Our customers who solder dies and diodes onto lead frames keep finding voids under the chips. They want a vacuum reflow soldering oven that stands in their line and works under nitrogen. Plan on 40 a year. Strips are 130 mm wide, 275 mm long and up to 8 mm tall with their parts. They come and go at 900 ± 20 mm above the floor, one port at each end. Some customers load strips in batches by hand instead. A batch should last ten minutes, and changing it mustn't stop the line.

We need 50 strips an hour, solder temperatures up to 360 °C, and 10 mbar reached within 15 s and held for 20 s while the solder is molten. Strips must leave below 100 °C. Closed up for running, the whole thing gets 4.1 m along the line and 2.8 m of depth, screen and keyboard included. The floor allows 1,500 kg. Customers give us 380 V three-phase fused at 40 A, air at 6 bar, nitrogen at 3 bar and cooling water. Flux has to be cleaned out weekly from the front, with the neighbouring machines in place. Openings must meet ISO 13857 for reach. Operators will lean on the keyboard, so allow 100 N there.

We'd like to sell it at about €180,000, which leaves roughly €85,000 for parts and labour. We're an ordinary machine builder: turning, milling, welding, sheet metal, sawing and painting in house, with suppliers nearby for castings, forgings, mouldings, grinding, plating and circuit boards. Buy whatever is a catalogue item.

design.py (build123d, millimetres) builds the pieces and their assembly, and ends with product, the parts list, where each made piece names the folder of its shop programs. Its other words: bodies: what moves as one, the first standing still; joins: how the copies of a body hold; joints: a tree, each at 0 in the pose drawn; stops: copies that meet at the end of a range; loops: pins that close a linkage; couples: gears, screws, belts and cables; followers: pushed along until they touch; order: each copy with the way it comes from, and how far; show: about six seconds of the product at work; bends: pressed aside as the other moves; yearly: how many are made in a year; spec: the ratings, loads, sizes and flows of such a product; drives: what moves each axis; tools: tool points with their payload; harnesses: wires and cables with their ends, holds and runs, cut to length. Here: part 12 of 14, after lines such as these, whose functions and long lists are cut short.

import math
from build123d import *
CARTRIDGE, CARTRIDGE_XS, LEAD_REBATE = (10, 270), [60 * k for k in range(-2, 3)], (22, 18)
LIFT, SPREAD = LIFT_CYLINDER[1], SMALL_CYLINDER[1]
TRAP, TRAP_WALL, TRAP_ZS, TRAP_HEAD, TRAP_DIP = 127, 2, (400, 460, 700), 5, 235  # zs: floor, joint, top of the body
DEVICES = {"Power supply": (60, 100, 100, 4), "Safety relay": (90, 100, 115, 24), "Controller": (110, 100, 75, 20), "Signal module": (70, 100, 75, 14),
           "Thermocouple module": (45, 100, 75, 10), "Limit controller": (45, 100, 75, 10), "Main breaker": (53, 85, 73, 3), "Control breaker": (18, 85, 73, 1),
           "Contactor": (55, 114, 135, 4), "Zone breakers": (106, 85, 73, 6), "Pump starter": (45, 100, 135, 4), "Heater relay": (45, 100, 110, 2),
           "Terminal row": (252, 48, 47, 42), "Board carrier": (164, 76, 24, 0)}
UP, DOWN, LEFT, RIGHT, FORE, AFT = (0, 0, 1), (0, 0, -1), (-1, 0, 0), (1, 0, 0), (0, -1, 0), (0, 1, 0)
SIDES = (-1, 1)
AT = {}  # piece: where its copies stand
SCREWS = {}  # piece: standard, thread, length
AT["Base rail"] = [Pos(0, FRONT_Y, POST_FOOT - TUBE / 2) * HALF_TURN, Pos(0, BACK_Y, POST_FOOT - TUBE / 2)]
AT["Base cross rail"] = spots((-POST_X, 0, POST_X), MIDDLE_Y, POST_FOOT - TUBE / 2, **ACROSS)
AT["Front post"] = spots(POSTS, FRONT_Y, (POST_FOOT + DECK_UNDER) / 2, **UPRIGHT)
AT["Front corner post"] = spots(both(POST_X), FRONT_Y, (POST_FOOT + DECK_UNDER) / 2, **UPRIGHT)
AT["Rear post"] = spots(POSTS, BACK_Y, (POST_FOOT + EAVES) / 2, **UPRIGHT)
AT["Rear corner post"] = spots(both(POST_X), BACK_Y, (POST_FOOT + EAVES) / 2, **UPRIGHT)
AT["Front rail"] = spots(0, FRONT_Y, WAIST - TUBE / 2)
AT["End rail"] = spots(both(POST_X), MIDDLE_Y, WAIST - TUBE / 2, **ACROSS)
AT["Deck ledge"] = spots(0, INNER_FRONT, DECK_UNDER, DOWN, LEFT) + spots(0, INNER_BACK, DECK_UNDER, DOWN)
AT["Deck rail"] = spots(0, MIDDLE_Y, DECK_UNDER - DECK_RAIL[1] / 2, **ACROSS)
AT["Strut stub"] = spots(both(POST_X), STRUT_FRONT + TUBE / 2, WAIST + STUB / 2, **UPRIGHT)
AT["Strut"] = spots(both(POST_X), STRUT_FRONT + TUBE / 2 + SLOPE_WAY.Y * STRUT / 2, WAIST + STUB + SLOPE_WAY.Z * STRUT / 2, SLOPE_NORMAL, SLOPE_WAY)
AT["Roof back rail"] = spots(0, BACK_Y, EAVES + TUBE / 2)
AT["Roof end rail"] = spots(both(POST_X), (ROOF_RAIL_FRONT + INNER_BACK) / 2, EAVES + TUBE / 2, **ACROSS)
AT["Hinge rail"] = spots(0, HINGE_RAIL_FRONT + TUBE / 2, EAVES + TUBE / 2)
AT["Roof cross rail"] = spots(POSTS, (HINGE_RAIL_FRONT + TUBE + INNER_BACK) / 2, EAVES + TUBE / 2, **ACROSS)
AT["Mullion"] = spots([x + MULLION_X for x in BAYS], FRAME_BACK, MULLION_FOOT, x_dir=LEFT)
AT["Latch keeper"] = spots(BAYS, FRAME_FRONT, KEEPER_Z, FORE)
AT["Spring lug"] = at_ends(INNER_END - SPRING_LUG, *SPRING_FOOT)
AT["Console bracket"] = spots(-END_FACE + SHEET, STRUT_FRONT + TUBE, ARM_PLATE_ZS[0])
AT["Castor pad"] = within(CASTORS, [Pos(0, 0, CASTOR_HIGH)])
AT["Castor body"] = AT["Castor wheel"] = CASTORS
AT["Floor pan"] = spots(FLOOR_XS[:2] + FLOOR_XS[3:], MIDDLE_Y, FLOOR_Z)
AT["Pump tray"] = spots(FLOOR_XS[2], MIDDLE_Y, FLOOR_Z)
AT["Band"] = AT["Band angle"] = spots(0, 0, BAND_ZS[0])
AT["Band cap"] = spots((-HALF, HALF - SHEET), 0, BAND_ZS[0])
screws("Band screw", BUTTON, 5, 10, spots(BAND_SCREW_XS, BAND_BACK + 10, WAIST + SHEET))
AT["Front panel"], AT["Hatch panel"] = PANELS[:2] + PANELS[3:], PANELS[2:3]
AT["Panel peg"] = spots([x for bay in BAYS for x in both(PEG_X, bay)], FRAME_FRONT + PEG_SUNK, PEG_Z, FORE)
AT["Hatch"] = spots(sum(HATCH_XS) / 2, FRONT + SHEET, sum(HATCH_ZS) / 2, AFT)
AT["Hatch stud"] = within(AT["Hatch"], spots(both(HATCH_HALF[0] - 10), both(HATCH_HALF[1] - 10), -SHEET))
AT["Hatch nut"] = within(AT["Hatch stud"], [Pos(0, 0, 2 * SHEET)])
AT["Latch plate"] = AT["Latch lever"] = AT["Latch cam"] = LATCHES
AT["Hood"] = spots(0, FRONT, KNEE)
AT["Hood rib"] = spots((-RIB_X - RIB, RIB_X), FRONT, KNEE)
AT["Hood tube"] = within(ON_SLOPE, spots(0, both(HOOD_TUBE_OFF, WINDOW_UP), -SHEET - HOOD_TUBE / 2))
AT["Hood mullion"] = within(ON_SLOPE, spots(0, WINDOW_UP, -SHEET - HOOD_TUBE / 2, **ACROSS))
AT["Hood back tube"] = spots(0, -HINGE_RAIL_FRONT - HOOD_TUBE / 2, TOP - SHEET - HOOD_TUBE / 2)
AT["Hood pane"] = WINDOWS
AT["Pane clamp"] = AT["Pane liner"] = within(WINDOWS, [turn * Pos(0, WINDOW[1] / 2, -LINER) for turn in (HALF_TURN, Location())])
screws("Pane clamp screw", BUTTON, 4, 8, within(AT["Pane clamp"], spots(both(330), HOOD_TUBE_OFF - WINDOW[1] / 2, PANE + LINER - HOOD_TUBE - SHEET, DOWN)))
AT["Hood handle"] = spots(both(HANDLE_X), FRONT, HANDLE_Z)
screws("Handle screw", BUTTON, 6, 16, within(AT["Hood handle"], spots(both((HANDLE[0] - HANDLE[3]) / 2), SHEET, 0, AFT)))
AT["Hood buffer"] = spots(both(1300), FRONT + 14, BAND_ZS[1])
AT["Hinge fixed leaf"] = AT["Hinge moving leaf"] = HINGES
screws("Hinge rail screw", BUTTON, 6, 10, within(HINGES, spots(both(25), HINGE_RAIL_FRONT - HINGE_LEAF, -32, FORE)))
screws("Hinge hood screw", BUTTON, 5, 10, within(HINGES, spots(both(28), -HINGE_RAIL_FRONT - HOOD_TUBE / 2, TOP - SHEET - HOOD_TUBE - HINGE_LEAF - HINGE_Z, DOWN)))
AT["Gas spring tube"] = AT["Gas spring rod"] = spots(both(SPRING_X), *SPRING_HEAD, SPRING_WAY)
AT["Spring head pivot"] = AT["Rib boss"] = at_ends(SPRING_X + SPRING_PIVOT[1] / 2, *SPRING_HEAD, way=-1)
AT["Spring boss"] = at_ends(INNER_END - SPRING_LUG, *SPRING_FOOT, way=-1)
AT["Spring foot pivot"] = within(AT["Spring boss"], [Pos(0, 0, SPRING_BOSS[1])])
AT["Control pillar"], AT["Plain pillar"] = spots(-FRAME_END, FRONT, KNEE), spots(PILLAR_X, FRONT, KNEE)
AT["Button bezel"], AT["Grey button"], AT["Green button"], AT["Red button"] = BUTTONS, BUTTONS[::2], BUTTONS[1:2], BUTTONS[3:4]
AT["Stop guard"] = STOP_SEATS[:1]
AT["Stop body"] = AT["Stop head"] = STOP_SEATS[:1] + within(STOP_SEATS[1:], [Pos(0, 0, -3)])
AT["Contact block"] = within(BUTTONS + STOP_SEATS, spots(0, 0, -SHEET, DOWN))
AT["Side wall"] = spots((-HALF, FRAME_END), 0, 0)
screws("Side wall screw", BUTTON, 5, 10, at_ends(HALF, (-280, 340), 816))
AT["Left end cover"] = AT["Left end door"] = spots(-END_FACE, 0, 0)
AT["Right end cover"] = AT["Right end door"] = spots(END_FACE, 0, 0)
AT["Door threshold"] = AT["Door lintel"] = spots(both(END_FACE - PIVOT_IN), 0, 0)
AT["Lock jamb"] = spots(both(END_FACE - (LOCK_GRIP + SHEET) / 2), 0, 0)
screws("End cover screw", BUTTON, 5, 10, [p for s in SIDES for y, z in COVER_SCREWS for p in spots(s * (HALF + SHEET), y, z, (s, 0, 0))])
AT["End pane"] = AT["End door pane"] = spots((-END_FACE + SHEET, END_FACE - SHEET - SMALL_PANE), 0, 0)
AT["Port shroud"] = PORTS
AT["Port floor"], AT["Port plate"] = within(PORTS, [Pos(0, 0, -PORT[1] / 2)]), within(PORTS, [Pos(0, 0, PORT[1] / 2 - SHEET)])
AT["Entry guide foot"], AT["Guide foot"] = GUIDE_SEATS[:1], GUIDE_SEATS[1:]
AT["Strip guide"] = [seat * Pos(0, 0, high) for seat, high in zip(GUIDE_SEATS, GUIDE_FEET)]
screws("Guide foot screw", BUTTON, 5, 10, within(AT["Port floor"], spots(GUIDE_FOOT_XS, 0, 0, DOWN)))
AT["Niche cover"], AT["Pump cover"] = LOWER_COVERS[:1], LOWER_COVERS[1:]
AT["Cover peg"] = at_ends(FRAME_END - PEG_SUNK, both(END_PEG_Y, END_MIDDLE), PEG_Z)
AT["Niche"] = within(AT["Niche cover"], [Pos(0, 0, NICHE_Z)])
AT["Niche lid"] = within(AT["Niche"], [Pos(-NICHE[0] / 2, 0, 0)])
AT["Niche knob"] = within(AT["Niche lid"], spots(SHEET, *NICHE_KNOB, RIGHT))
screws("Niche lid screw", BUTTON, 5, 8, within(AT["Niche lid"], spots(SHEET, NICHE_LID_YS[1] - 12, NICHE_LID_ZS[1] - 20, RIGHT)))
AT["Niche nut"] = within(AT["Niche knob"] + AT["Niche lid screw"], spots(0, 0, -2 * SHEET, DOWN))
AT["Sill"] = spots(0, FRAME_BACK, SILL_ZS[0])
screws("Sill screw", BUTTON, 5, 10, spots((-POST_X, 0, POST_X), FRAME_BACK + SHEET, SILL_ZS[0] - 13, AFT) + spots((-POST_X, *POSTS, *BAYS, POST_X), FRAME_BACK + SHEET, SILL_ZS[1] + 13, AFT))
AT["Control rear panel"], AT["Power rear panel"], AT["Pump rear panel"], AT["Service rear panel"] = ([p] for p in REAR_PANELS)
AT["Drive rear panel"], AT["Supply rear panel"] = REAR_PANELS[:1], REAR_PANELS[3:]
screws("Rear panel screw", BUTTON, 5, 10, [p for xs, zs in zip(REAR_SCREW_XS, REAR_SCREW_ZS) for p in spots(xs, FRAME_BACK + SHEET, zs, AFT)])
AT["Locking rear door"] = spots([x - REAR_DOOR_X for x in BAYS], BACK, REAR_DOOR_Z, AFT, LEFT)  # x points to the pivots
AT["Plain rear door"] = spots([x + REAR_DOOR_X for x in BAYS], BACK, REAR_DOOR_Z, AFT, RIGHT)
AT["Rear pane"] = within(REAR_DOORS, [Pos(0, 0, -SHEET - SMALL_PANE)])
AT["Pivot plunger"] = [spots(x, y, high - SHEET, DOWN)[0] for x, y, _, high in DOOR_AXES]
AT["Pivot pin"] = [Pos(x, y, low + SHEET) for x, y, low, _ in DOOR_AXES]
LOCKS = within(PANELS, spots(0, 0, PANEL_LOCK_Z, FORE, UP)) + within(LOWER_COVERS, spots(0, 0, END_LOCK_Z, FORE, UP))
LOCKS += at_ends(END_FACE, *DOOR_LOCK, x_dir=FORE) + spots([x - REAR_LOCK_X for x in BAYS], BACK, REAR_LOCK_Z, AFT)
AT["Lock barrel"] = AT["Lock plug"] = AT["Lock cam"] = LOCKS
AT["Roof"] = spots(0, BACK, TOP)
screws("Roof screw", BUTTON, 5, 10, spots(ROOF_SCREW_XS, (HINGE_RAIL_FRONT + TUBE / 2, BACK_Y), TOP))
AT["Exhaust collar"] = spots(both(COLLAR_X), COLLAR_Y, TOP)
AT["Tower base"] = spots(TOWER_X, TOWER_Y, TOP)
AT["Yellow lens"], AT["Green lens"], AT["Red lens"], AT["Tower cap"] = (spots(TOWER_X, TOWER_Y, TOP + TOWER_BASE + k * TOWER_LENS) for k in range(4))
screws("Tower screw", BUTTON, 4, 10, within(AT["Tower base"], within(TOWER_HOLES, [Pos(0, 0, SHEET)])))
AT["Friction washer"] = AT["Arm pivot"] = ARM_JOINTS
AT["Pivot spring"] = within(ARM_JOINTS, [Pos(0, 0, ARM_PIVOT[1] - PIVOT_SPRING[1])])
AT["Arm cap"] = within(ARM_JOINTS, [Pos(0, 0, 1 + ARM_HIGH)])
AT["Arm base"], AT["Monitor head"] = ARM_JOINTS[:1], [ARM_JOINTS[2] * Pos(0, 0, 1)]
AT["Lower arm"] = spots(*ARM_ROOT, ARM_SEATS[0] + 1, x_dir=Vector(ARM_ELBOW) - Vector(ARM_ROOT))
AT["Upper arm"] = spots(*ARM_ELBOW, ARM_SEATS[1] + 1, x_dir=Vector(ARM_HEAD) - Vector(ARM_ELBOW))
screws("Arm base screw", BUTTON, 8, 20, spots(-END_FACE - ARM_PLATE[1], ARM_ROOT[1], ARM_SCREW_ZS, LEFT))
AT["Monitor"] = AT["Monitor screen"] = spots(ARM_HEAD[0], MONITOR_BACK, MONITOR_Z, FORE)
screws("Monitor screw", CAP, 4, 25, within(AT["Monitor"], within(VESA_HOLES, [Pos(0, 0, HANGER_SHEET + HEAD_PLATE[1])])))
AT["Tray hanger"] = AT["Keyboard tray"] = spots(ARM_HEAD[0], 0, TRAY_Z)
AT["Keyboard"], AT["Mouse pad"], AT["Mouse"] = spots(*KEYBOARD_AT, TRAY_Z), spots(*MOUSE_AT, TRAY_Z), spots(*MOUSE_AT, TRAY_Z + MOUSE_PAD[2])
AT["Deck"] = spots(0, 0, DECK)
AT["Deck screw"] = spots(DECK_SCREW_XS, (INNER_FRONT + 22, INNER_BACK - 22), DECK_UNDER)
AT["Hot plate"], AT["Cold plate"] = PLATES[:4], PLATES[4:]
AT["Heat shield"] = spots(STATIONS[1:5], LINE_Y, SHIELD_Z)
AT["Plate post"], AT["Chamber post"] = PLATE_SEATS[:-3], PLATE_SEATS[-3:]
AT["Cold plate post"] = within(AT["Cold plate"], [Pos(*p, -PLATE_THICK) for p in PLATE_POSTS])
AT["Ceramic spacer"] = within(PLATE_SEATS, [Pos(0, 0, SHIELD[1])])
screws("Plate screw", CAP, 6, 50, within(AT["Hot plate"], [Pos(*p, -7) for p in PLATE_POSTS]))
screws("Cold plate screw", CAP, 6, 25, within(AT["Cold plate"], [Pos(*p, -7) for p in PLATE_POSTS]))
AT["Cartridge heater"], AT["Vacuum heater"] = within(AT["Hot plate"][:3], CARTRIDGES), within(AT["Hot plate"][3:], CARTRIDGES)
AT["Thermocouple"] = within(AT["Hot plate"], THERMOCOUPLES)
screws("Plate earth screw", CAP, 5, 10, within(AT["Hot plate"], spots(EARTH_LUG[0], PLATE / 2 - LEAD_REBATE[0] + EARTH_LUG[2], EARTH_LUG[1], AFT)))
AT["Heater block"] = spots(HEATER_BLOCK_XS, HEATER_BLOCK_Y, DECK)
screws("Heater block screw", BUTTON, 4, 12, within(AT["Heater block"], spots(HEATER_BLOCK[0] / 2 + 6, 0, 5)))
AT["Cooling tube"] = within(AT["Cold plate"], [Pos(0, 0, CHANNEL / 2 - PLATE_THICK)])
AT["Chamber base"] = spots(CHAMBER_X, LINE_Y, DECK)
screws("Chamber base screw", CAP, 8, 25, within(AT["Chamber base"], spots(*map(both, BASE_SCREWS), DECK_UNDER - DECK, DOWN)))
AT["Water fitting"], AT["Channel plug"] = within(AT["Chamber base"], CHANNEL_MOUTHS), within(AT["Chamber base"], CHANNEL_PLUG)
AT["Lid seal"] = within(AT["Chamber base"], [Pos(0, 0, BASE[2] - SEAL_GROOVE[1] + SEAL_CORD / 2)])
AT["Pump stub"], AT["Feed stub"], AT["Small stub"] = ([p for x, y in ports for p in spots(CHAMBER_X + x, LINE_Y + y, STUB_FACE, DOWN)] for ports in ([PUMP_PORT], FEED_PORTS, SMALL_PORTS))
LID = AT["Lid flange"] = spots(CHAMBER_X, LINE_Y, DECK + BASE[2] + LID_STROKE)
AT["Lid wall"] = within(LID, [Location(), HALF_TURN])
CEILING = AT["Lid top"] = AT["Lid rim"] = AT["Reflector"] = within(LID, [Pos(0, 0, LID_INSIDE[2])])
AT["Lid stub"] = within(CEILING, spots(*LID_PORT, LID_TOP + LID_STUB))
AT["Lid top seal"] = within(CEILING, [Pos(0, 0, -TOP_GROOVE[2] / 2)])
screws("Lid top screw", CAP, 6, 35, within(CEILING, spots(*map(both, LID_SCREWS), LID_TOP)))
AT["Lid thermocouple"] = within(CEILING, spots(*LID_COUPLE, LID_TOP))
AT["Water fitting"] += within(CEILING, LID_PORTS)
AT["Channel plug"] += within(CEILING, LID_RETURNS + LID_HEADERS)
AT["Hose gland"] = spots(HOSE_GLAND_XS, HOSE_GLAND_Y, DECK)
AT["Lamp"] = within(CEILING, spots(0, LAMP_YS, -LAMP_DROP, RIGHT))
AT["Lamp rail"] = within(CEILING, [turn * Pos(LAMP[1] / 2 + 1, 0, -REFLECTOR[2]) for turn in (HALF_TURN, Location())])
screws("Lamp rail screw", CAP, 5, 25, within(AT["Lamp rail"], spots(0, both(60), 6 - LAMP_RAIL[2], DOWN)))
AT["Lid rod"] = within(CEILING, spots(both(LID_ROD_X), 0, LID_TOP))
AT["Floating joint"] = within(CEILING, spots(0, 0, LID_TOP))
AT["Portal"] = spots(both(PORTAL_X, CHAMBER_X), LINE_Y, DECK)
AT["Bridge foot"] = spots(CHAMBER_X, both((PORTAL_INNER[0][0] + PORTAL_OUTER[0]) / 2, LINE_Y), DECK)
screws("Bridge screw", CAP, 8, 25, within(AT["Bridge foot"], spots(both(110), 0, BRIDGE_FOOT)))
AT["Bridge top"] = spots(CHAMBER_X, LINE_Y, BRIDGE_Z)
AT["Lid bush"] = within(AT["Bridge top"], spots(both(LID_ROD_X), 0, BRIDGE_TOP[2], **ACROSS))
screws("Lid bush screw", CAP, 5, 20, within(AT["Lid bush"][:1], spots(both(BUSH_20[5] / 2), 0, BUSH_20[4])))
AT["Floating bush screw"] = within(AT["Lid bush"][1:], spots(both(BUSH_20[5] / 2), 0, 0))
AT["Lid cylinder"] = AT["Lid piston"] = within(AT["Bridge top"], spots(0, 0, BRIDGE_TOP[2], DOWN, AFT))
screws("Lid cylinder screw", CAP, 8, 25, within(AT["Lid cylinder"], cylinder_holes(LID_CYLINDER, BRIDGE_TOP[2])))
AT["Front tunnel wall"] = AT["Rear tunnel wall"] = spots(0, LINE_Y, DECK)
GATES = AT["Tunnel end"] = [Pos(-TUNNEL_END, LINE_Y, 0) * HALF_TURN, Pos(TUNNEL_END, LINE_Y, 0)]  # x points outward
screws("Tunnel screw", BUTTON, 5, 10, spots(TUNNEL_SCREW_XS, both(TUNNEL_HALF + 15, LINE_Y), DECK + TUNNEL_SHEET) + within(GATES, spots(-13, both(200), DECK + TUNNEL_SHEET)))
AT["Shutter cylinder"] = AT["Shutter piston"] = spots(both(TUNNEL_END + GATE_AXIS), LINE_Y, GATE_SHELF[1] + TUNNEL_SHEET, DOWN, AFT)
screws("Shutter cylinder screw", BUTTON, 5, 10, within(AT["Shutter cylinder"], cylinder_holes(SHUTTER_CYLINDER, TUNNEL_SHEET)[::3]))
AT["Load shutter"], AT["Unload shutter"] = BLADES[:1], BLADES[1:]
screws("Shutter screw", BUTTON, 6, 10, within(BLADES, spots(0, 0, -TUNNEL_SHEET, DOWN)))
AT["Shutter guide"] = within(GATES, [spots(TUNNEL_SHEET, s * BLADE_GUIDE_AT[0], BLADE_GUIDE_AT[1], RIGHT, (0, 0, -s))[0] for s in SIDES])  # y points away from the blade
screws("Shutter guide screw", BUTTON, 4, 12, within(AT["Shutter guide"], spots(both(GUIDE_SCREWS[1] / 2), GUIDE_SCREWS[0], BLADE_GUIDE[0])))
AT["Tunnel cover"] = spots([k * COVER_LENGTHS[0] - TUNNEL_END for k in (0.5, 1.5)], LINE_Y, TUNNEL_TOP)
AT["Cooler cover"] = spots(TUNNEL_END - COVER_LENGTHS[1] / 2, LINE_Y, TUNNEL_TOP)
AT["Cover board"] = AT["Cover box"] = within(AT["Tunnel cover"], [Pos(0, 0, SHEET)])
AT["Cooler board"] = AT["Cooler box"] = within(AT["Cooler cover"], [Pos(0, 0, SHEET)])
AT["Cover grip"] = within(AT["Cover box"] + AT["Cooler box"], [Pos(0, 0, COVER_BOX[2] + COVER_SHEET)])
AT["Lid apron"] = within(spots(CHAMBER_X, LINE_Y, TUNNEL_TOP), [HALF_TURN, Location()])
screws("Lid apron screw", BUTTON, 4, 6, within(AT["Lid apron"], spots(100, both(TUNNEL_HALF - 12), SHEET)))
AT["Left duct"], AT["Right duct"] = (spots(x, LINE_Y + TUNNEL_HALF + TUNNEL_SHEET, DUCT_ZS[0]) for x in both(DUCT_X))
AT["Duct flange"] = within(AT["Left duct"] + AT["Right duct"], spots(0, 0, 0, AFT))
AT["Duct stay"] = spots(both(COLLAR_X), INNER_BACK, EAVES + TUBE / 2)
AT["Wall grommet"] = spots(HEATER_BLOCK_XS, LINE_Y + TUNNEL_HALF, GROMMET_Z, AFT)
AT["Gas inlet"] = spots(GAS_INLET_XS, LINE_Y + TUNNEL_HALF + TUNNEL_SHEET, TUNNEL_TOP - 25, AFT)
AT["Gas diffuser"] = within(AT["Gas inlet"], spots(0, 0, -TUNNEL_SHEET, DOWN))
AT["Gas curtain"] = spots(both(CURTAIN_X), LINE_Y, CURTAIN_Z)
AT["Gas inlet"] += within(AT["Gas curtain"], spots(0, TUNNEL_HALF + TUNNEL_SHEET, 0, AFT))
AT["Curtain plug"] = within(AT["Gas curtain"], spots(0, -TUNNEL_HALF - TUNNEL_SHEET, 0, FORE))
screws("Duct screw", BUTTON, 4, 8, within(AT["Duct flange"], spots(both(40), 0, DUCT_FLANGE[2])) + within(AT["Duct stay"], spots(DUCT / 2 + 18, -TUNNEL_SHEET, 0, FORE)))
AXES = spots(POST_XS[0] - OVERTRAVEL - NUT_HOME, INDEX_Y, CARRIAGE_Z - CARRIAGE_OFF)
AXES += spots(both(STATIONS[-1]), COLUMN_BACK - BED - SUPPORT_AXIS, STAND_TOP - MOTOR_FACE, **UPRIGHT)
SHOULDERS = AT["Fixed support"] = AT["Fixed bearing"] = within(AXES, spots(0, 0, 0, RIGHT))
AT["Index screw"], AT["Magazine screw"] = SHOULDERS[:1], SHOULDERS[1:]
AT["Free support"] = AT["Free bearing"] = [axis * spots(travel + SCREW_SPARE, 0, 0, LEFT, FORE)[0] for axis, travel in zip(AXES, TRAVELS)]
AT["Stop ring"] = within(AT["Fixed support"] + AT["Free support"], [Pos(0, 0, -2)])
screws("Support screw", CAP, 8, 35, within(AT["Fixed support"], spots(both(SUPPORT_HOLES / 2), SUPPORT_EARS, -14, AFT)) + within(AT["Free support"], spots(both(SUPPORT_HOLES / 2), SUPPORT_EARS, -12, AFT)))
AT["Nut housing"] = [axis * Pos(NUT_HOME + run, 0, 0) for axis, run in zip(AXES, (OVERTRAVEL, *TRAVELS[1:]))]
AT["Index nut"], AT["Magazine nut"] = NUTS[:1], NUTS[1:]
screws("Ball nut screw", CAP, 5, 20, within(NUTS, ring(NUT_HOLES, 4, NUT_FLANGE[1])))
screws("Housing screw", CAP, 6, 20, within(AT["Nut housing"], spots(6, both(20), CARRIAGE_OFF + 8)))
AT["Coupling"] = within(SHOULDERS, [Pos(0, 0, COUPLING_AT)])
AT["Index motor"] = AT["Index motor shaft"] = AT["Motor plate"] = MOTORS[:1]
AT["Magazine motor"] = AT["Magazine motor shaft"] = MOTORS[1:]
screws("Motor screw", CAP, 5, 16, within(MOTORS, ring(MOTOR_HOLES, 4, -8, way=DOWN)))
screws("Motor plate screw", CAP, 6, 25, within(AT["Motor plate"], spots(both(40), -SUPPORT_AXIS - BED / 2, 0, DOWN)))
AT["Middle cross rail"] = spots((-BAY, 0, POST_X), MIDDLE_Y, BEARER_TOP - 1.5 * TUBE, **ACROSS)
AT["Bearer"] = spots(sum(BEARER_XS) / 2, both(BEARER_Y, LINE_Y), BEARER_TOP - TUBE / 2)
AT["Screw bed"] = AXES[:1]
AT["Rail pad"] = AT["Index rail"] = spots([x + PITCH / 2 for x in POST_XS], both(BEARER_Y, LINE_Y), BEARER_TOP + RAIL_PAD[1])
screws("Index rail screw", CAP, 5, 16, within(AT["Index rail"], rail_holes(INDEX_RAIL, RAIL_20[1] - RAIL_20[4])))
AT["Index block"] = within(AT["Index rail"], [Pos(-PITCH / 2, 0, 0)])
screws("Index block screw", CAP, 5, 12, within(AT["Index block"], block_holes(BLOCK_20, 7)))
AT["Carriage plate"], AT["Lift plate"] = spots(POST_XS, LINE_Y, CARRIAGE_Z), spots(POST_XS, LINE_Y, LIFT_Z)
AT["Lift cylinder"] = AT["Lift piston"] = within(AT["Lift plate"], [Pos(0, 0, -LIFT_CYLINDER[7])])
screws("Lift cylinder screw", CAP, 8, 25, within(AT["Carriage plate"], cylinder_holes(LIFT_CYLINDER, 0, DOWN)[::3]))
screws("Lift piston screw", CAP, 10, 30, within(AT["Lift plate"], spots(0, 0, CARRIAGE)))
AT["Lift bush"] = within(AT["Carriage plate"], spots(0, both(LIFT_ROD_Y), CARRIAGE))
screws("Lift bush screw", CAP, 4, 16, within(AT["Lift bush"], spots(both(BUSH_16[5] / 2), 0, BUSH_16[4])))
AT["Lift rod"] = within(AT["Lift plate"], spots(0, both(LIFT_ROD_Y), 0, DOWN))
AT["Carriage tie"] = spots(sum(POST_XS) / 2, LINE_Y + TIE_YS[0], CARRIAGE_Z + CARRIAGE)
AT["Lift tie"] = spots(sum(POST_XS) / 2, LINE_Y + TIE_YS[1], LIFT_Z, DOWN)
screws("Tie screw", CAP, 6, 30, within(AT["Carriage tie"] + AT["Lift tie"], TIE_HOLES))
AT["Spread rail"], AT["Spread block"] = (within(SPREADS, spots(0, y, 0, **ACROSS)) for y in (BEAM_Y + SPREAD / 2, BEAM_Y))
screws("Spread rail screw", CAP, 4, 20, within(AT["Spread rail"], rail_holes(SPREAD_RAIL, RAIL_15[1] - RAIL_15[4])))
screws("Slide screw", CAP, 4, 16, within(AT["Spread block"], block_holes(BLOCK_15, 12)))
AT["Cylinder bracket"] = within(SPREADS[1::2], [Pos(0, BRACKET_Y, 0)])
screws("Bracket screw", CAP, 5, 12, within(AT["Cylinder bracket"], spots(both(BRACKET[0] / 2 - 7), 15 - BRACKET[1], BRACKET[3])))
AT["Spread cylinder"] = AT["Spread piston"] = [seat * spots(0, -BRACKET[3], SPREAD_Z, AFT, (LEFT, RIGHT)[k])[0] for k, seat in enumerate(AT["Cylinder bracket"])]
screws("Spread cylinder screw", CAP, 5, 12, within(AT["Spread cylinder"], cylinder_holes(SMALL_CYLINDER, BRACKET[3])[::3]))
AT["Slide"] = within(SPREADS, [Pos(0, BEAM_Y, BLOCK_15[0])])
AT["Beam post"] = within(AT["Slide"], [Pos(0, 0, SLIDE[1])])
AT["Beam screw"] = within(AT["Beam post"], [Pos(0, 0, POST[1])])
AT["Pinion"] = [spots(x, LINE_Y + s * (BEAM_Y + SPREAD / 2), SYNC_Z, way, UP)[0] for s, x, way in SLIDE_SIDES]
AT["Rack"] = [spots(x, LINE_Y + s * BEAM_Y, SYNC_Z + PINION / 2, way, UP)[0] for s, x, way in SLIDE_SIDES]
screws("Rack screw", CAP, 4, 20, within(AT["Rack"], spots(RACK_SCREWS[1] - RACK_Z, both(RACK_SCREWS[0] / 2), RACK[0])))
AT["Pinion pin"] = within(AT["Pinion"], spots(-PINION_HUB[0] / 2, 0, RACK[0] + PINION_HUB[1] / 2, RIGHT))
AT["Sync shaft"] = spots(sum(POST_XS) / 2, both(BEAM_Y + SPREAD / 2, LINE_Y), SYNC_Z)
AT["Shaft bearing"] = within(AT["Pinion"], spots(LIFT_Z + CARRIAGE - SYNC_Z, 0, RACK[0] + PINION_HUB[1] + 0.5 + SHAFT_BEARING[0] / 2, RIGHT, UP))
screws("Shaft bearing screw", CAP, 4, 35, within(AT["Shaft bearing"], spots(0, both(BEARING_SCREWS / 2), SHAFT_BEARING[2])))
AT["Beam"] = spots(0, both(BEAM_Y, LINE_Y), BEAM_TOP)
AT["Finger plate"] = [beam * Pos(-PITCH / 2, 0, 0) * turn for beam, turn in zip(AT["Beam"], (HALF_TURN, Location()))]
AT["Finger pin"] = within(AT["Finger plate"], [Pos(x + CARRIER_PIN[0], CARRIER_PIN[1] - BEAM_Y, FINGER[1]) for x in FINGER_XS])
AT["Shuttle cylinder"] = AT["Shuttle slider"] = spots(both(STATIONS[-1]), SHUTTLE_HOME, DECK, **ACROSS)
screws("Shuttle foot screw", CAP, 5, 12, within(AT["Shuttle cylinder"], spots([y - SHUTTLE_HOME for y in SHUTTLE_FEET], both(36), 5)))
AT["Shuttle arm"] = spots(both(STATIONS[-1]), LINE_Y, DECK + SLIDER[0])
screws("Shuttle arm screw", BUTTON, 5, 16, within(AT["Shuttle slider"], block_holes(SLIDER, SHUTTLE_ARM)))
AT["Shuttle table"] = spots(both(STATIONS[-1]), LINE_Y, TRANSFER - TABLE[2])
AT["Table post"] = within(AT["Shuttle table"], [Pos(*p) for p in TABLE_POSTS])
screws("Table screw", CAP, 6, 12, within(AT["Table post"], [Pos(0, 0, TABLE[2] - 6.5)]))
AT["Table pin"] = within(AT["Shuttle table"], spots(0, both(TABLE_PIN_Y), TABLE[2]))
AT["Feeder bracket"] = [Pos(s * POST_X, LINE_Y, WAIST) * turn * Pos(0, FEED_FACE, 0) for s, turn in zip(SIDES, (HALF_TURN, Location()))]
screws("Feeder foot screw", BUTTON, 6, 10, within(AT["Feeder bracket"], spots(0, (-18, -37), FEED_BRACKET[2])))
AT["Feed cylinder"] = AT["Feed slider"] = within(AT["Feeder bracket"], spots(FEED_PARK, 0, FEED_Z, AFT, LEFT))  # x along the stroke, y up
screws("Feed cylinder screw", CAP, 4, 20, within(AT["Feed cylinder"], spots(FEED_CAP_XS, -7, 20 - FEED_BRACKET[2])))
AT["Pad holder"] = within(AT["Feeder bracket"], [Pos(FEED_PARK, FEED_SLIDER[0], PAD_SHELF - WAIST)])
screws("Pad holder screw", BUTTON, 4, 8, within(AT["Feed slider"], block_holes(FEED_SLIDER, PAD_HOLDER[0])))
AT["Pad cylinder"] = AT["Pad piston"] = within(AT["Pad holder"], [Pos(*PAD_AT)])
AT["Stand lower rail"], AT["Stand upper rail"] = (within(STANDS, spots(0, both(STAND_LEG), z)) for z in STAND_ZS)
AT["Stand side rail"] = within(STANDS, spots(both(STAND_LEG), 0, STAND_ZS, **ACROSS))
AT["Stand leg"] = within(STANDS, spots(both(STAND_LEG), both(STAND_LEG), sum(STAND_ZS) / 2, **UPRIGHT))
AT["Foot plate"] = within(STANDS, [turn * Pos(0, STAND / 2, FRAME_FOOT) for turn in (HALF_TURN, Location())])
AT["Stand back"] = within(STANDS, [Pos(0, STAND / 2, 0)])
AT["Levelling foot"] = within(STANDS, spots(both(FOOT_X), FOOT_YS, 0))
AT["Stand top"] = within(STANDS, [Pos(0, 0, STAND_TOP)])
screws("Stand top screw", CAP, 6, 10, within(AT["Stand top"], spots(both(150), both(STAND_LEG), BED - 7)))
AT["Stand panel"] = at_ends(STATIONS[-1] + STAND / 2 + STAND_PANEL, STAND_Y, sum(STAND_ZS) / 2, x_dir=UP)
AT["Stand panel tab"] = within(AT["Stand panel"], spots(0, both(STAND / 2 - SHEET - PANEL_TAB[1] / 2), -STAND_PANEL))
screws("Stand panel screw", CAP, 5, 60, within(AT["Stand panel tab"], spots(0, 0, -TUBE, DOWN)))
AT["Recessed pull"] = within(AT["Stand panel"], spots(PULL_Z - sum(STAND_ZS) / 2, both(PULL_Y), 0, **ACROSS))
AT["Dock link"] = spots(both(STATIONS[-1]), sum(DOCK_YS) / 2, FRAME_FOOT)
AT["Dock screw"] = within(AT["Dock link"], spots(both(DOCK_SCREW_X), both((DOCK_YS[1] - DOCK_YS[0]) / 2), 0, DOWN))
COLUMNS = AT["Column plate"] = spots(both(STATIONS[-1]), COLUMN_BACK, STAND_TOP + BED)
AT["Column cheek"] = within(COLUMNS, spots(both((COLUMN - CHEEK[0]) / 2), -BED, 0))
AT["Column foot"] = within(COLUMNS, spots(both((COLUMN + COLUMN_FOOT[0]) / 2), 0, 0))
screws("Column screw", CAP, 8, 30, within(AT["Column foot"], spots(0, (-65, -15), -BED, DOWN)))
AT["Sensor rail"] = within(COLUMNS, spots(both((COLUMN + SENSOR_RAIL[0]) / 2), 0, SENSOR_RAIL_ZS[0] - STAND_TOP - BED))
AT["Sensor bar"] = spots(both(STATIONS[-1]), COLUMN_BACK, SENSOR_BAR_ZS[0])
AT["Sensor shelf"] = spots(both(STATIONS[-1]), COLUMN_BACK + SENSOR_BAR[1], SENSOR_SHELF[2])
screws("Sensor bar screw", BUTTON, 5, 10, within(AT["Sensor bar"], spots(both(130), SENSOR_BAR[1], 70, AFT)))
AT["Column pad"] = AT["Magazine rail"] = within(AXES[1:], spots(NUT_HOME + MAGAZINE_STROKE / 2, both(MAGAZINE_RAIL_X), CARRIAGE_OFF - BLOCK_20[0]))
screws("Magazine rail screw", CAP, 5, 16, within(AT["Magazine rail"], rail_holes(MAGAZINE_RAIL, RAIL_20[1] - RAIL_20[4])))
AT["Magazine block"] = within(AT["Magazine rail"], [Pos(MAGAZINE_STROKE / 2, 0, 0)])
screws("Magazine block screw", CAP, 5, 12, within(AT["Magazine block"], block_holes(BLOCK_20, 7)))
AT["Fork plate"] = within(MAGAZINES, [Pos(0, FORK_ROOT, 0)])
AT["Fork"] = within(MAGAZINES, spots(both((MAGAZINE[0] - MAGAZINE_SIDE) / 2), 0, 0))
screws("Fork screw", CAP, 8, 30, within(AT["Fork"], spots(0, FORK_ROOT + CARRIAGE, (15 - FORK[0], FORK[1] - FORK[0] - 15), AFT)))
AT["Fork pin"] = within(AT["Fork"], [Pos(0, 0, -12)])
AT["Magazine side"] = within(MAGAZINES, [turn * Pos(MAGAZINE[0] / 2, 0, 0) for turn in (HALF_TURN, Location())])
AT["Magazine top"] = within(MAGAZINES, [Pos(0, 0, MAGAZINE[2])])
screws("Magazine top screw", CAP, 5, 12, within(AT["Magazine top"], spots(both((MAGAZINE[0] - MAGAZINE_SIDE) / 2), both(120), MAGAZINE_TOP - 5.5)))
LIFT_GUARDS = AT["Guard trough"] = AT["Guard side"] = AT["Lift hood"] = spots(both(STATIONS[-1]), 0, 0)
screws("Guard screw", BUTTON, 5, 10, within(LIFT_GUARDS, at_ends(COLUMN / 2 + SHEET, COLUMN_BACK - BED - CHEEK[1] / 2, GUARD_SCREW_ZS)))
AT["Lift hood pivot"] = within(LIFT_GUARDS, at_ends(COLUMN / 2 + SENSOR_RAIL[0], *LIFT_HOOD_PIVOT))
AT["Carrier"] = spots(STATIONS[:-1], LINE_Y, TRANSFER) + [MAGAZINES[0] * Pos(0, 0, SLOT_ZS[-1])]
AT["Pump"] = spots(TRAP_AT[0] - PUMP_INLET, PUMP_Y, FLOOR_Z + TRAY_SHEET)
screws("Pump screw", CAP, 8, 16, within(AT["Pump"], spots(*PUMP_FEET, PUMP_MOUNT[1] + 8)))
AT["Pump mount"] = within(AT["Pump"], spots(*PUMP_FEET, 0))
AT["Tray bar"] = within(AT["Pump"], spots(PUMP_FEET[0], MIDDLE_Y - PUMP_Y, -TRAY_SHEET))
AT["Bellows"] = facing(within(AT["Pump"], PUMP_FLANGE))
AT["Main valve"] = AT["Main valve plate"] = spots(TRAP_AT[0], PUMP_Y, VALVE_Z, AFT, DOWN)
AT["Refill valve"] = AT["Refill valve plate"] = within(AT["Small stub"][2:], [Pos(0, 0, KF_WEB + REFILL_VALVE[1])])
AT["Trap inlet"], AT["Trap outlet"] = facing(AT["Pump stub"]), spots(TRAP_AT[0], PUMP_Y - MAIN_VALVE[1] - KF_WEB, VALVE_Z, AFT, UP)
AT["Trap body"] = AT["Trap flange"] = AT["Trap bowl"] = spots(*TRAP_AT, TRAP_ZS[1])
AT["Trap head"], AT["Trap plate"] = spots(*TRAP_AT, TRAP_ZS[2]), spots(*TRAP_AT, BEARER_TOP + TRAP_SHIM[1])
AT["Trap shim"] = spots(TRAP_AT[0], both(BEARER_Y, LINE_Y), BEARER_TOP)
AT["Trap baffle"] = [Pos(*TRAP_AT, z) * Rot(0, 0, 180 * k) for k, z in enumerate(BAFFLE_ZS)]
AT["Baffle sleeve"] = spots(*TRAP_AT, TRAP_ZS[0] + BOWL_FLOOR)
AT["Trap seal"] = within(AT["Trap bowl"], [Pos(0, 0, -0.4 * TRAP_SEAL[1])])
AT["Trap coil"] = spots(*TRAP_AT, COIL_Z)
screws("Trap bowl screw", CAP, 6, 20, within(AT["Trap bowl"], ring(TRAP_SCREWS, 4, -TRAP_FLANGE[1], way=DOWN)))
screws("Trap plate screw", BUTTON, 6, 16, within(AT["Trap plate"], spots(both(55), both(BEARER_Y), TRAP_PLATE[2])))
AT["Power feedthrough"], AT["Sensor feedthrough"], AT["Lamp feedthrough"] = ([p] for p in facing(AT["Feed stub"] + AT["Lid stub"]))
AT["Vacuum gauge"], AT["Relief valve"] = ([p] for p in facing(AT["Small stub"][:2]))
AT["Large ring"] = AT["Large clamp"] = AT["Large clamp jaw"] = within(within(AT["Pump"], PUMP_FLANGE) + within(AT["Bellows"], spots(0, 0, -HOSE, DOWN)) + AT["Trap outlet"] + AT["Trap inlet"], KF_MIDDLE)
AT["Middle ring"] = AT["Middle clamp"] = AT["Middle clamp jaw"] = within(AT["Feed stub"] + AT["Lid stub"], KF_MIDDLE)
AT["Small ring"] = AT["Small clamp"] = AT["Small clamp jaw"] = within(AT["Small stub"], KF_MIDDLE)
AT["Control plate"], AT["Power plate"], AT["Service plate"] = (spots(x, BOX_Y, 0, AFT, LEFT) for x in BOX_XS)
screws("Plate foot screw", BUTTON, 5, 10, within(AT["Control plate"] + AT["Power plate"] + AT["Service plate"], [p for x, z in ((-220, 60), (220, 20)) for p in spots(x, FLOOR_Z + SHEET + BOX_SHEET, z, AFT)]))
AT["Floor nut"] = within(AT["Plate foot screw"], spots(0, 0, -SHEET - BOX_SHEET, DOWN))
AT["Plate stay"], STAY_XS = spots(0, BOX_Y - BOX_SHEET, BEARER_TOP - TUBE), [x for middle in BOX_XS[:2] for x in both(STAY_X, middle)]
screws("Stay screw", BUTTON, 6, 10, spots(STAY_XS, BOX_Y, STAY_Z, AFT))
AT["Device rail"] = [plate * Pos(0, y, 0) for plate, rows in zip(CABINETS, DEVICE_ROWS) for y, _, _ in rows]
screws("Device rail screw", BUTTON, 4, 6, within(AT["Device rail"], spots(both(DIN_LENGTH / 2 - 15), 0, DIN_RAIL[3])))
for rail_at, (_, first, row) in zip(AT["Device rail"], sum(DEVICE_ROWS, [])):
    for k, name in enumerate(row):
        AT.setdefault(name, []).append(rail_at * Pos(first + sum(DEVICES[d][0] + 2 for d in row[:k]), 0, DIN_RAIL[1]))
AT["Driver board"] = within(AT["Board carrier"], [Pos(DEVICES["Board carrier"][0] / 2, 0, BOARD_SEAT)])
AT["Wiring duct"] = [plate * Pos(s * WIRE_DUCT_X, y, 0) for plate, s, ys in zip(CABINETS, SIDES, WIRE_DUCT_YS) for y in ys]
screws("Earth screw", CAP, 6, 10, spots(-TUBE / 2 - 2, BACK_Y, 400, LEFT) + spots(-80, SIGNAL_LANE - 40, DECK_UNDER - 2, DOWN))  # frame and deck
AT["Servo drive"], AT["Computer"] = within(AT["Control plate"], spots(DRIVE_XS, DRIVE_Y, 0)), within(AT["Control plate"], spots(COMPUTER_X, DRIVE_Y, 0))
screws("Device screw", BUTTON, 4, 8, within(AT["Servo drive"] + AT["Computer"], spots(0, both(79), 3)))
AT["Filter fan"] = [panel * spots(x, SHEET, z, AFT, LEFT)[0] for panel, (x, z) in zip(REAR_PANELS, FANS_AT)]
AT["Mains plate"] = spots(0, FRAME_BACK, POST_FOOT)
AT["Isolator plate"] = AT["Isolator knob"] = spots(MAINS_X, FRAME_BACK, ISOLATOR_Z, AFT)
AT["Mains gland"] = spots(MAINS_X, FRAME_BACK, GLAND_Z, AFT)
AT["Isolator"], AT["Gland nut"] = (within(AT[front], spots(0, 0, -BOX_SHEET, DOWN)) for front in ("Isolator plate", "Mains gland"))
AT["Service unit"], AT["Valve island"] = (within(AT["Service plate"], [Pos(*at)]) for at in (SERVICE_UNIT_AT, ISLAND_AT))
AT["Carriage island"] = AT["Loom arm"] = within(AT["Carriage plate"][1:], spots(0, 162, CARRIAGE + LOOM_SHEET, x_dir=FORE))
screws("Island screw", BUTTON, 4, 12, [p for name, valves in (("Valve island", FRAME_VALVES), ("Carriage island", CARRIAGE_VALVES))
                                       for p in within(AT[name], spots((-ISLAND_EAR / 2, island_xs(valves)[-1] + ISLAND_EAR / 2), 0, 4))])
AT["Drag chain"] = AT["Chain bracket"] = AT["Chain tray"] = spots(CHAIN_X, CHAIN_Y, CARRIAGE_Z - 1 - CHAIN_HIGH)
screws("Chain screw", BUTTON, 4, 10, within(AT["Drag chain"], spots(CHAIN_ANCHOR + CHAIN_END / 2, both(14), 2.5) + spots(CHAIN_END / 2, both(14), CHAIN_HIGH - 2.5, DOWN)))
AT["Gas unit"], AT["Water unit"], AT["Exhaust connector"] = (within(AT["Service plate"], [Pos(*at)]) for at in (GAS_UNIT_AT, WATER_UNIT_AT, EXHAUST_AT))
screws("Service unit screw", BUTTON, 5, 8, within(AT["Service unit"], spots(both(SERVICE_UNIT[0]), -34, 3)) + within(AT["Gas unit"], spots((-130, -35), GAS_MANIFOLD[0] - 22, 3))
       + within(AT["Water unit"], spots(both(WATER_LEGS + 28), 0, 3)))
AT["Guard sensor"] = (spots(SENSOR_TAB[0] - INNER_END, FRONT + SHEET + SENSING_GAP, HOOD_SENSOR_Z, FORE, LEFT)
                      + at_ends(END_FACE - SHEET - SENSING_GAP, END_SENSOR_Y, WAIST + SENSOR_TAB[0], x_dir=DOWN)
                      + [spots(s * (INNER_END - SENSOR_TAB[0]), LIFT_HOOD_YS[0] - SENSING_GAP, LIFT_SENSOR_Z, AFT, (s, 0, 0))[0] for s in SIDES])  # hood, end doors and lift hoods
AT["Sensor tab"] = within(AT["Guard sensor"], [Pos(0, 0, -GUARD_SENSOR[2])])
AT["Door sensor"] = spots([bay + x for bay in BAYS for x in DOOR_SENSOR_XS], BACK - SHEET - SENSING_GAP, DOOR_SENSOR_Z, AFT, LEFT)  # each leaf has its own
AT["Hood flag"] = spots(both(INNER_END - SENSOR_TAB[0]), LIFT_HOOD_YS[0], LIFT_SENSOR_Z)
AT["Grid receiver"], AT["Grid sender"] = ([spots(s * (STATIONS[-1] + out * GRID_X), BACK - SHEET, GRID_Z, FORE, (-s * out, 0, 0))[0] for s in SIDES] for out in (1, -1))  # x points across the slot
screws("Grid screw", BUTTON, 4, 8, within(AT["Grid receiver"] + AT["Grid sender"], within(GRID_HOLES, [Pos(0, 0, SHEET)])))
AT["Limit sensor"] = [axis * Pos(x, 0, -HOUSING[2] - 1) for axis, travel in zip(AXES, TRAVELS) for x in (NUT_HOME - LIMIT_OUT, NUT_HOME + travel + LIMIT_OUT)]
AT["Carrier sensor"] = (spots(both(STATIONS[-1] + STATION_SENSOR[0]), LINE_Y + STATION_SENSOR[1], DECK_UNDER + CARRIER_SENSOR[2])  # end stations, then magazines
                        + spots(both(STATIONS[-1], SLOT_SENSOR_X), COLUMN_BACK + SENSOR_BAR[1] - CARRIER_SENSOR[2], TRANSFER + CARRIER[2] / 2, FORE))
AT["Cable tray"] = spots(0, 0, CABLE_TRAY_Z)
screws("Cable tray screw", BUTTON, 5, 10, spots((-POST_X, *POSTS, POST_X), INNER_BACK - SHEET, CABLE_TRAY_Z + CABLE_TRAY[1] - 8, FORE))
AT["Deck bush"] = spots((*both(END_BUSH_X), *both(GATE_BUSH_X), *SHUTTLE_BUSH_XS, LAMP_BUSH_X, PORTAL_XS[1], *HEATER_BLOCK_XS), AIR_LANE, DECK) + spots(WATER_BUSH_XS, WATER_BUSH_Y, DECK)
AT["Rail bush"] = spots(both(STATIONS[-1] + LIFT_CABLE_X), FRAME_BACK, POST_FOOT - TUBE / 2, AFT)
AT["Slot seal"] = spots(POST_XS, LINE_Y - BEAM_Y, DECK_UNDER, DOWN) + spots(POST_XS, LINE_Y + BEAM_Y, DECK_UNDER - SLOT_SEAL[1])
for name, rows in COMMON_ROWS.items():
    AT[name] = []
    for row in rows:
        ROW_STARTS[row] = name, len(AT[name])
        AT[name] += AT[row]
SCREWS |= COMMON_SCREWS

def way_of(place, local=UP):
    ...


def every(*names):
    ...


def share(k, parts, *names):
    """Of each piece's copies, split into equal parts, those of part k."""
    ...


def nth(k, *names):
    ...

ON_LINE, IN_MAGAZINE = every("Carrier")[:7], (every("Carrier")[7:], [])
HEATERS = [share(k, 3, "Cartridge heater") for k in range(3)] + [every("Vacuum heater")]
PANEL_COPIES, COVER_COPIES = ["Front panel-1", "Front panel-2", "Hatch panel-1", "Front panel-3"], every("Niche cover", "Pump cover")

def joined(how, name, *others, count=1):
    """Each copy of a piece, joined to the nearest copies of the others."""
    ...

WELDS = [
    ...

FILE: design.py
    ("Band cap", 1, "Band"), ("Band angle", 1, "Band"), ("Niche", 1, "Niche cover"), ("Exhaust collar", 1, "Roof"),
    ("Hood rib", 1, "Hood"), ("Rib boss", 1, "Hood rib"), ("Hood tube", 3, "Hood", "Hood rib"), ("Hood back tube", 3, "Hood", "Hood rib"), ("Hood mullion", 3, "Hood", "Hood tube"),
    ("Control pillar", 1, "Side wall"), ("Plain pillar", 1, "Side wall"), ("Keyboard tray", 1, "Tray hanger"),
    *[(strip, 1, "Left end cover", "Right end cover") for strip in ("Door threshold", "Door lintel", "Lock jamb")],
    ("Port shroud", 1, "Left end door", "Right end door"), ("Port floor", 1, "Port shroud"), ("Port plate", 1, "Port shroud"), ("Entry guide foot", 1, "Strip guide"), ("Guide foot", 1, "Strip guide"),
    *[(stub, 1, "Chamber base") for stub in ("Pump stub", "Feed stub", "Small stub")], ("Lid wall", 2, "Lid flange", "Lid rim"), ("Lid stub", 1, "Lid top"),
    ("Portal", 3, "Bridge foot", "Bridge top"), ("Cover box", 1, "Tunnel cover"), ("Cooler box", 1, "Cooler cover"), ("Cover grip", 1, "Cover box", "Cooler box"),
    ("Duct flange", 1, "Left duct", "Right duct"), ("Duct stay", 1, "Left duct", "Right duct"), ("Finger plate", 1, "Beam"),
    ("Trap body", 4, "Trap head", "Trap flange", "Trap plate", "Trap outlet"), ("Trap inlet", 1, "Trap head"), ("Baffle sleeve", 3, "Trap baffle"),
    ("Stand leg", 1, "Stand lower rail"), ("Stand leg", 1, "Stand upper rail"), ("Stand side rail", 2, "Stand lower rail", "Stand upper rail"), ("Foot plate", 1, "Stand lower rail"), ("Stand back", 2, "Stand leg"),
    ("Column cheek", 1, "Column plate"), ("Column pad", 1, "Column plate"), ("Column foot", 1, "Column cheek"), ("Sensor rail", 1, "Column cheek"), ("Sensor shelf", 1, "Sensor bar"),
    ("Stand panel tab", 1, "Stand panel"), ("Chain tray", 1, "Bearer"), ("Plate stay", 2, "Middle cross rail"), ("Spring boss", 1, "Spring lug"), ("Guard side", 1, "Guard trough"),
    ("Tray bar", 3, "Pump tray", "Base rail"), ("Mains plate", 1, "Rear post"), ("Mains plate", 1, "Base rail"),
]
JOINS = [seam for name, count, *others in WELDS for seam in joined("weld", name, *others, count=count)] + [[*every("Lid wall"), "weld"]]
JOINS += joined("glue", "Rear pane", "Locking rear door", "Plain rear door") + joined("glue", "End pane", "Left end cover", "Right end cover")
JOINS += joined("glue", "End door pane", "Left end door", "Right end door") + joined("glue", "Hood pane", "Hood") + joined("glue", "Pane liner", "Pane clamp")
JOINS += joined("glue", "Stop ring", "Fixed support", "Free support")
JOINS += joined("press", "Hood buffer", "Band") + joined("press", "Hatch stud", "Hatch panel")
JOINS += joined("press", "Fork pin", "Fork") + joined("press", "Table pin", "Shuttle table") + joined("press", "Niche nut", "Niche")
JOINS += joined("press", "Floor nut", "Floor pan")
JOINS += joined("glue", "Hood flag", "Lift hood") + joined("press", "Pinion pin", "Pinion")
JOINS += [[tab, tube_copy, "weld"] for tab, tube_copy in zip(every("Sensor tab"), ["Strut stub-1"] + every("End rail", "Rear corner post"))]
JOINS += joined("press", "Deck bush", "Deck") + joined("press", "Rail bush", "Base rail") + joined("press", "Wall grommet", "Rear tunnel wall") + joined("glue", "Slot seal", "Deck")
JOINS += joined("press", "Arm cap", "Lower arm", "Upper arm", "Monitor head")
JOINS += joined("glue", "Cooling tube", "Cold plate") + joined("solder", "Trap coil", "Trap body") + joined("snap", "Driver board", "Board carrier")
JOINS += joined("snap", "Wiring duct", "Control plate", "Power plate")
DOOR_COPIES = every("Left end door", "Right end door", "Locking rear door", "Plain rear door")
JOINS += [[copy, door, "press"] for name in ("Pivot plunger", "Pivot pin") for copy, door in zip(every(name), DOOR_COPIES)]
JOINS += [[barrel, sheet, "snap"] for barrel, sheet in zip(every("Lock barrel"), PANEL_COPIES + COVER_COPIES + DOOR_COPIES)]
JOINS += [[plate, PANEL_COPIES[k // 2], "snap"] for k, plate in enumerate(every("Latch plate"))]
JOINS += [j for part in ("Fixed bearing", "Free bearing") for j in joined("press", part, "Index screw", "Magazine screw")]
JOINS += joined("clamp", "Coupling", "Index screw", "Magazine screw", "Index motor shaft", "Magazine motor shaft", count=2)
JOINS += joined("snap", "Recessed pull", "Stand panel") + joined("snap", "Filter fan", "Control rear panel", "Power rear panel", "Pump rear panel")
JOINS += [j for name in DEVICES for j in joined("snap", name, "Device rail")]
JOINS += joined("rests", "Keyboard", "Keyboard tray") + joined("rests", "Mouse pad", "Keyboard tray") + joined("rests", "Mouse", "Mouse pad")
JOINS += [j for cover in ("Tunnel cover", "Cooler cover") for j in joined("rests", cover, "Front tunnel wall", "Rear tunnel wall", count=2)]
JOINS += joined("snap", "Lid seal", "Chamber base") + joined("rests", "Baffle sleeve", "Trap bowl") + joined("rests", "Magazine side", "Fork")
JOINS += joined("rests", "Carrier", "Magazine side", count=2)[2 * len(ON_LINE):]
FLANGE_PAIRS = [("Pump-1", "Bellows-1"), ("Bellows-1", "Main valve-1"), ("Trap outlet-1", "Main valve-1"), ("Trap inlet-1", "Pump stub-1"),
                *zip(every("Feed stub", "Lid stub", "Small stub"), every("Power feedthrough", "Sensor feedthrough", "Lamp feedthrough", "Vacuum gauge", "Relief valve", "Refill valve"))]
JOINS += [[clamp, flange, "clamp"] for clamp, pair in zip(every("Large clamp", "Middle clamp", "Small clamp"), FLANGE_PAIRS) for flange in pair]


# ---- Product: order of assembly
def put(what, way=UP, travel=60, then=()):
    """One step; what is a piece's name (all its copies) or a list of copies. Its way leads from its place outward, and on by the moves in then."""
    route = {"path": [[travel * v for v in way], *map(list, then)]} if then else {"from": list(way), "travel": travel}
    return [{"put": every(what) if isinstance(what, str) else what, **route}]


def fit(*names, way=UP, travel=60, then=(), only=(0, 1)):
    """Steps for these pieces, each copy coming along way in its own coordinates; only: (k, parts) for a share of the copies."""
    steps = {}
    for name in names:
        for copy, place in zip(every(name), AT[name]):
            if copy in share(*only, name):
                steps.setdefault(tuple(way_of(place, way)), []).append(copy)
    return [step for world, members in steps.items() for step in put(members, world, travel, then)]


def screw_in(*names, **more):
    return [step for name in names for step in fit(name, travel=SCREWS[name][2] + 12, **more)]


def bench(name, steps, *path):
    """A group that is built on the bench and brought in; path leads from its place outward."""
    return [{"group": name, "steps": steps}, {"put": [f"@{name}"], "path": [list(move) for move in path]}]


def fit_rails(kind, covered, run, only=(0, 1)):
    """Rails with their blocks; the blocks are run aside for the screws that they cover."""
    rows = [share(k, len(AT[f"{kind} rail"]), f"{kind} rail screw") for k, rail in enumerate(every(f"{kind} rail")) if rail in share(*only, f"{kind} rail")]
    moved = {copy: way_of(place, (run, 0, 0)) for copy, place in zip(every(f"{kind} block"), AT[f"{kind} block"]) if copy in share(*only, f"{kind} block")}
    clear, under = (put([screw for row in rows for n, screw in enumerate(row) if (n in covered) == hidden], way_of(AT[f"{kind} rail"][0]))[0] for hidden in (False, True))
    return fit(f"{kind} rail", f"{kind} block", only=only) + [clear, {**under, "aside": moved}]


def fit_lock(k):
    return fit("Lock barrel", "Lock plug", only=(k, len(LOCKS)))


def clamp_on(size, k):
    only = (k, len(AT[f"{size} clamp"]))
    return fit(f"{size} clamp jaw", way=AFT, travel=30, only=only) + fit(f"{size} clamp", way=FORE, travel=30, only=only)


def flange_on(size, k, *names):
    return fit(f"{size} ring", travel=10, only=(k, len(AT[f"{size} ring"]))) + put(every(*names), way_of(AT[f"{size} ring"][k]), 10) + clamp_on(size, k)


def fit_screw_axis(k, kind):
    only, copy, along = (k, 3), max(k - 1, 0), way_of(SHOULDERS[k])
    steps = put(nth(copy, f"{kind} screw", f"{kind} nut")) + put(nth(k, "Nut housing"), along, 500) + screw_in("Ball nut screw", only=only)
    for n, end in enumerate(("Fixed", "Free")):
        steps += fit("Stop ring", way=DOWN, travel=100, only=(k + 3 * n, 6)) + fit(f"{end} support", f"{end} bearing", way=DOWN, only=only)
    steps += fit("Coupling", way=DOWN, only=only)
    return (bench(f"screw axis {k + 1}", steps, way_of(AXES[k], (0, 0, 80))) + put(share(k, 6, "Support screw") + share(k + 3, 6, "Support screw"), way_of(AXES[k]))
            + fit(f"{kind} motor", f"{kind} motor shaft", way=DOWN, only=(copy, len(AT[f"{kind} motor"]))) + screw_in("Motor screw", only=only))


# Frame
ORDER = (put(["Base rail-1"]) + put("Base cross rail") + put(["Base rail-2"]) + put("Castor pad", DOWN) + fit("Floor pan", "Pump tray")
         + put(every("Front post", "Front corner post", "Rear post", "Rear corner post")) + put("Middle cross rail", RIGHT) + put("Bearer") + fit("Rail pad", "Screw bed", "Chain tray", "Plate stay")
         + put("Front rail") + fit("Deck ledge", way=AFT) + put("Deck rail", DOWN) + put("End rail", RIGHT) + put("Strut stub") + put("Console bracket", AFT) + put("Strut")
         + put("Roof back rail") + put("Roof end rail") + put("Hinge rail") + put("Roof cross rail") + put("Mullion", AFT) + fit("Latch keeper") + fit("Spring lug", way=DOWN) + fit("Spring boss")
         + put("Mains plate", AFT) + put("Tray bar", DOWN) + fit("Sensor tab", way=LEFT) + fit("Rail bush") + fit("Panel peg", "Cover peg", "Floor nut", travel=20) + fit("Castor body", "Castor wheel", way=DOWN))
# Pump and cabinets
OVER_THE_RAIL = [(-15, 0, 42), (0, 200, 0)]
ORDER += fit("Pump mount") + put("Pump", UP, 16, [(0, 500, 0)]) + screw_in("Pump screw")
ORDER += bench("mounting plates", put(every("Control plate", "Power plate", "Service plate")) + fit("Device rail") + screw_in("Device rail screw"), (0, 4, 0), (0, 0, 740))
ORDER += (screw_in("Plate foot screw", "Stay screw") + fit("Servo drive", "Computer", then=OVER_THE_RAIL)
          + screw_in("Device screw") + fit(*DEVICES, "Wiring duct", then=OVER_THE_RAIL) + fit("Driver board", then=OVER_THE_RAIL))
ORDER += fit("Service unit", "Valve island", travel=20, then=[(0, 0, 30), (0, 250, 0)]) + screw_in("Island screw", only=(0, 2))
ORDER += fit("Gas unit", "Water unit", "Exhaust connector", travel=250) + screw_in("Service unit screw")
# Index, lift and beam slides
ORDER += put("Motor plate", LEFT) + screw_in("Motor plate screw") + fit_rails("Index", [0], 100) + fit_screw_axis(0, "Index")
ORDER += bench("carriage", put("Carriage tie") + put("Carriage plate", DOWN) + screw_in("Tie screw", only=(0, 2)) + fit("Lift bush") + fit("Lift cylinder", "Lift piston")
               + screw_in("Lift bush screw", "Lift cylinder screw"), (0, 0, 25), (2400, 0, 0)) + screw_in("Index block screw") + screw_in("Housing screw", only=(0, 3))
ORDER += fit("Loom arm") + fit("Carriage island") + screw_in("Island screw", only=(1, 2)) + put(every("Drag chain", "Chain bracket"), RIGHT, 350, [(0, 0, 420), (0, -600, 0)]) + screw_in("Chain screw", then=[(80, 0, 0)])
UNITS = put("Lift plate") + fit("Lift rod") + fit_rails("Spread", [0], SPREAD)
for k in range(2):
    only = (k, 2)
    UNITS += bench(f"slide {k + 1}", put(nth(k, "Cylinder bracket")) + fit("Spread cylinder", "Spread piston", way=DOWN, only=only) + screw_in("Spread cylinder screw", only=only)
                   + fit("Slide", way=AFT, only=(2 * k + 1, 4)), (0, 0, 150)) + put(nth(2 * k, "Slide"))
ORDER += bench("lift units", UNITS + screw_in("Bracket screw", "Slide screw"), (0, 0, 56), (0, 15, 0), (0, 0, 300), (0, -800, 0)) + screw_in("Lift piston screw")
# Vacuum line, deck and stations
ORDER += flange_on("Large", 0, "Bellows") + flange_on("Large", 1, "Main valve", "Main valve plate") + put(nth(2, "Large ring"), FORE) + put("Trap shim")
ORDER += bench("trap", put("Trap head") + fit("Trap inlet", travel=TRAP_DIP) + put("Trap body", DOWN, 250)
               + put("Trap plate", DOWN, 130) + put("Trap coil", DOWN) + put("Trap flange", DOWN) + fit("Trap outlet"), (0, -4, 0), (0, 0, 400), (0, -800, 0)) + screw_in("Trap plate screw") + clamp_on("Large", 2)
ORDER += put("Lift tie", DOWN, 5, [(0, -140, 0), (2400, 0, 0)]) + [step for k, s in enumerate(SIDES) for step in fit("Tie screw", travel=32, then=[(-100 * s, 0, 0), (0, 40, 0)], only=(k + 2, 4))]
ORDER += bench("bowl", put("Trap bowl") + bench("baffles", put("Baffle sleeve") + [step for copy in every("Trap baffle") for step in put([copy], UP, 100)], (0, 0, 80)) + put("Trap seal"),
               (0, 0, -160), (0, -500, 0)) + fit("Trap bowl screw", travel=80) + put(nth(3, "Large ring"))
for k in range(2):
    shaft = put(nth(k, "Sync shaft")) + [step for n, way in enumerate((LEFT, RIGHT), 2 * k) for name in ("Shaft bearing", "Pinion") for step in put(nth(n, name), way)]
    ORDER += bench(f"sync shaft {k + 1}", shaft + fit("Pinion pin", only=(k, 2)), (0, 0, 16), (0, 70 * SIDES[k], 0), (2600, 0, 0))
ORDER += screw_in("Shaft bearing screw") + put("Rack") + screw_in("Rack screw")
ORDER += put("Cable tray", FORE, 5, [(2900, 0, 0)]) + screw_in("Cable tray screw")
ORDER += bench("deck", put("Chamber base") + fit("Pump stub", "Feed stub", "Small stub") + put("Deck", DOWN, 100) + screw_in("Chamber base screw")
               + put("Slot seal", DOWN) + fit("Deck bush", "Hose gland") + fit("Carrier sensor", way=DOWN, only=(0, 2))
               + flange_on("Middle", 0, "Power feedthrough") + flange_on("Middle", 1, "Sensor feedthrough") + flange_on("Small", 0, "Vacuum gauge") + flange_on("Small", 1, "Relief valve")
               + flange_on("Small", 2, "Refill valve", "Refill valve plate"), (0, 0, 270), (0, -900, 0)) + fit("Deck screw") + clamp_on("Large", 3)
ORDER += (put("Lid seal") + fit("Plate post", "Chamber post", "Cold plate post") + put("Heat shield") + put("Ceramic spacer")
          + put(nth(0, "Channel plug"), RIGHT, 15, [(0, 0, 150)]) + put(share(0, 2, "Water fitting"), AFT, 15, [(0, 0, 150)]) + put("Heater block", AFT) + screw_in("Heater block screw", "Earth screw"))
for k, heaters in enumerate(HEATERS):
    ORDER += bench(f"hot plate {k + 1}", put(nth(k, "Hot plate")) + put(heaters + nth(k, "Thermocouple"), AFT, CARTRIDGE[1] + 30) + screw_in("Plate earth screw", only=(k, 4)), (0, 0, 100))
for k in range(2):
    ORDER += bench(f"cold plate {k + 1}", put(nth(k, "Cold plate")) + put(nth(k, "Cooling tube"), DOWN), (0, 0, 100))
ORDER += screw_in("Plate screw", "Cold plate screw")
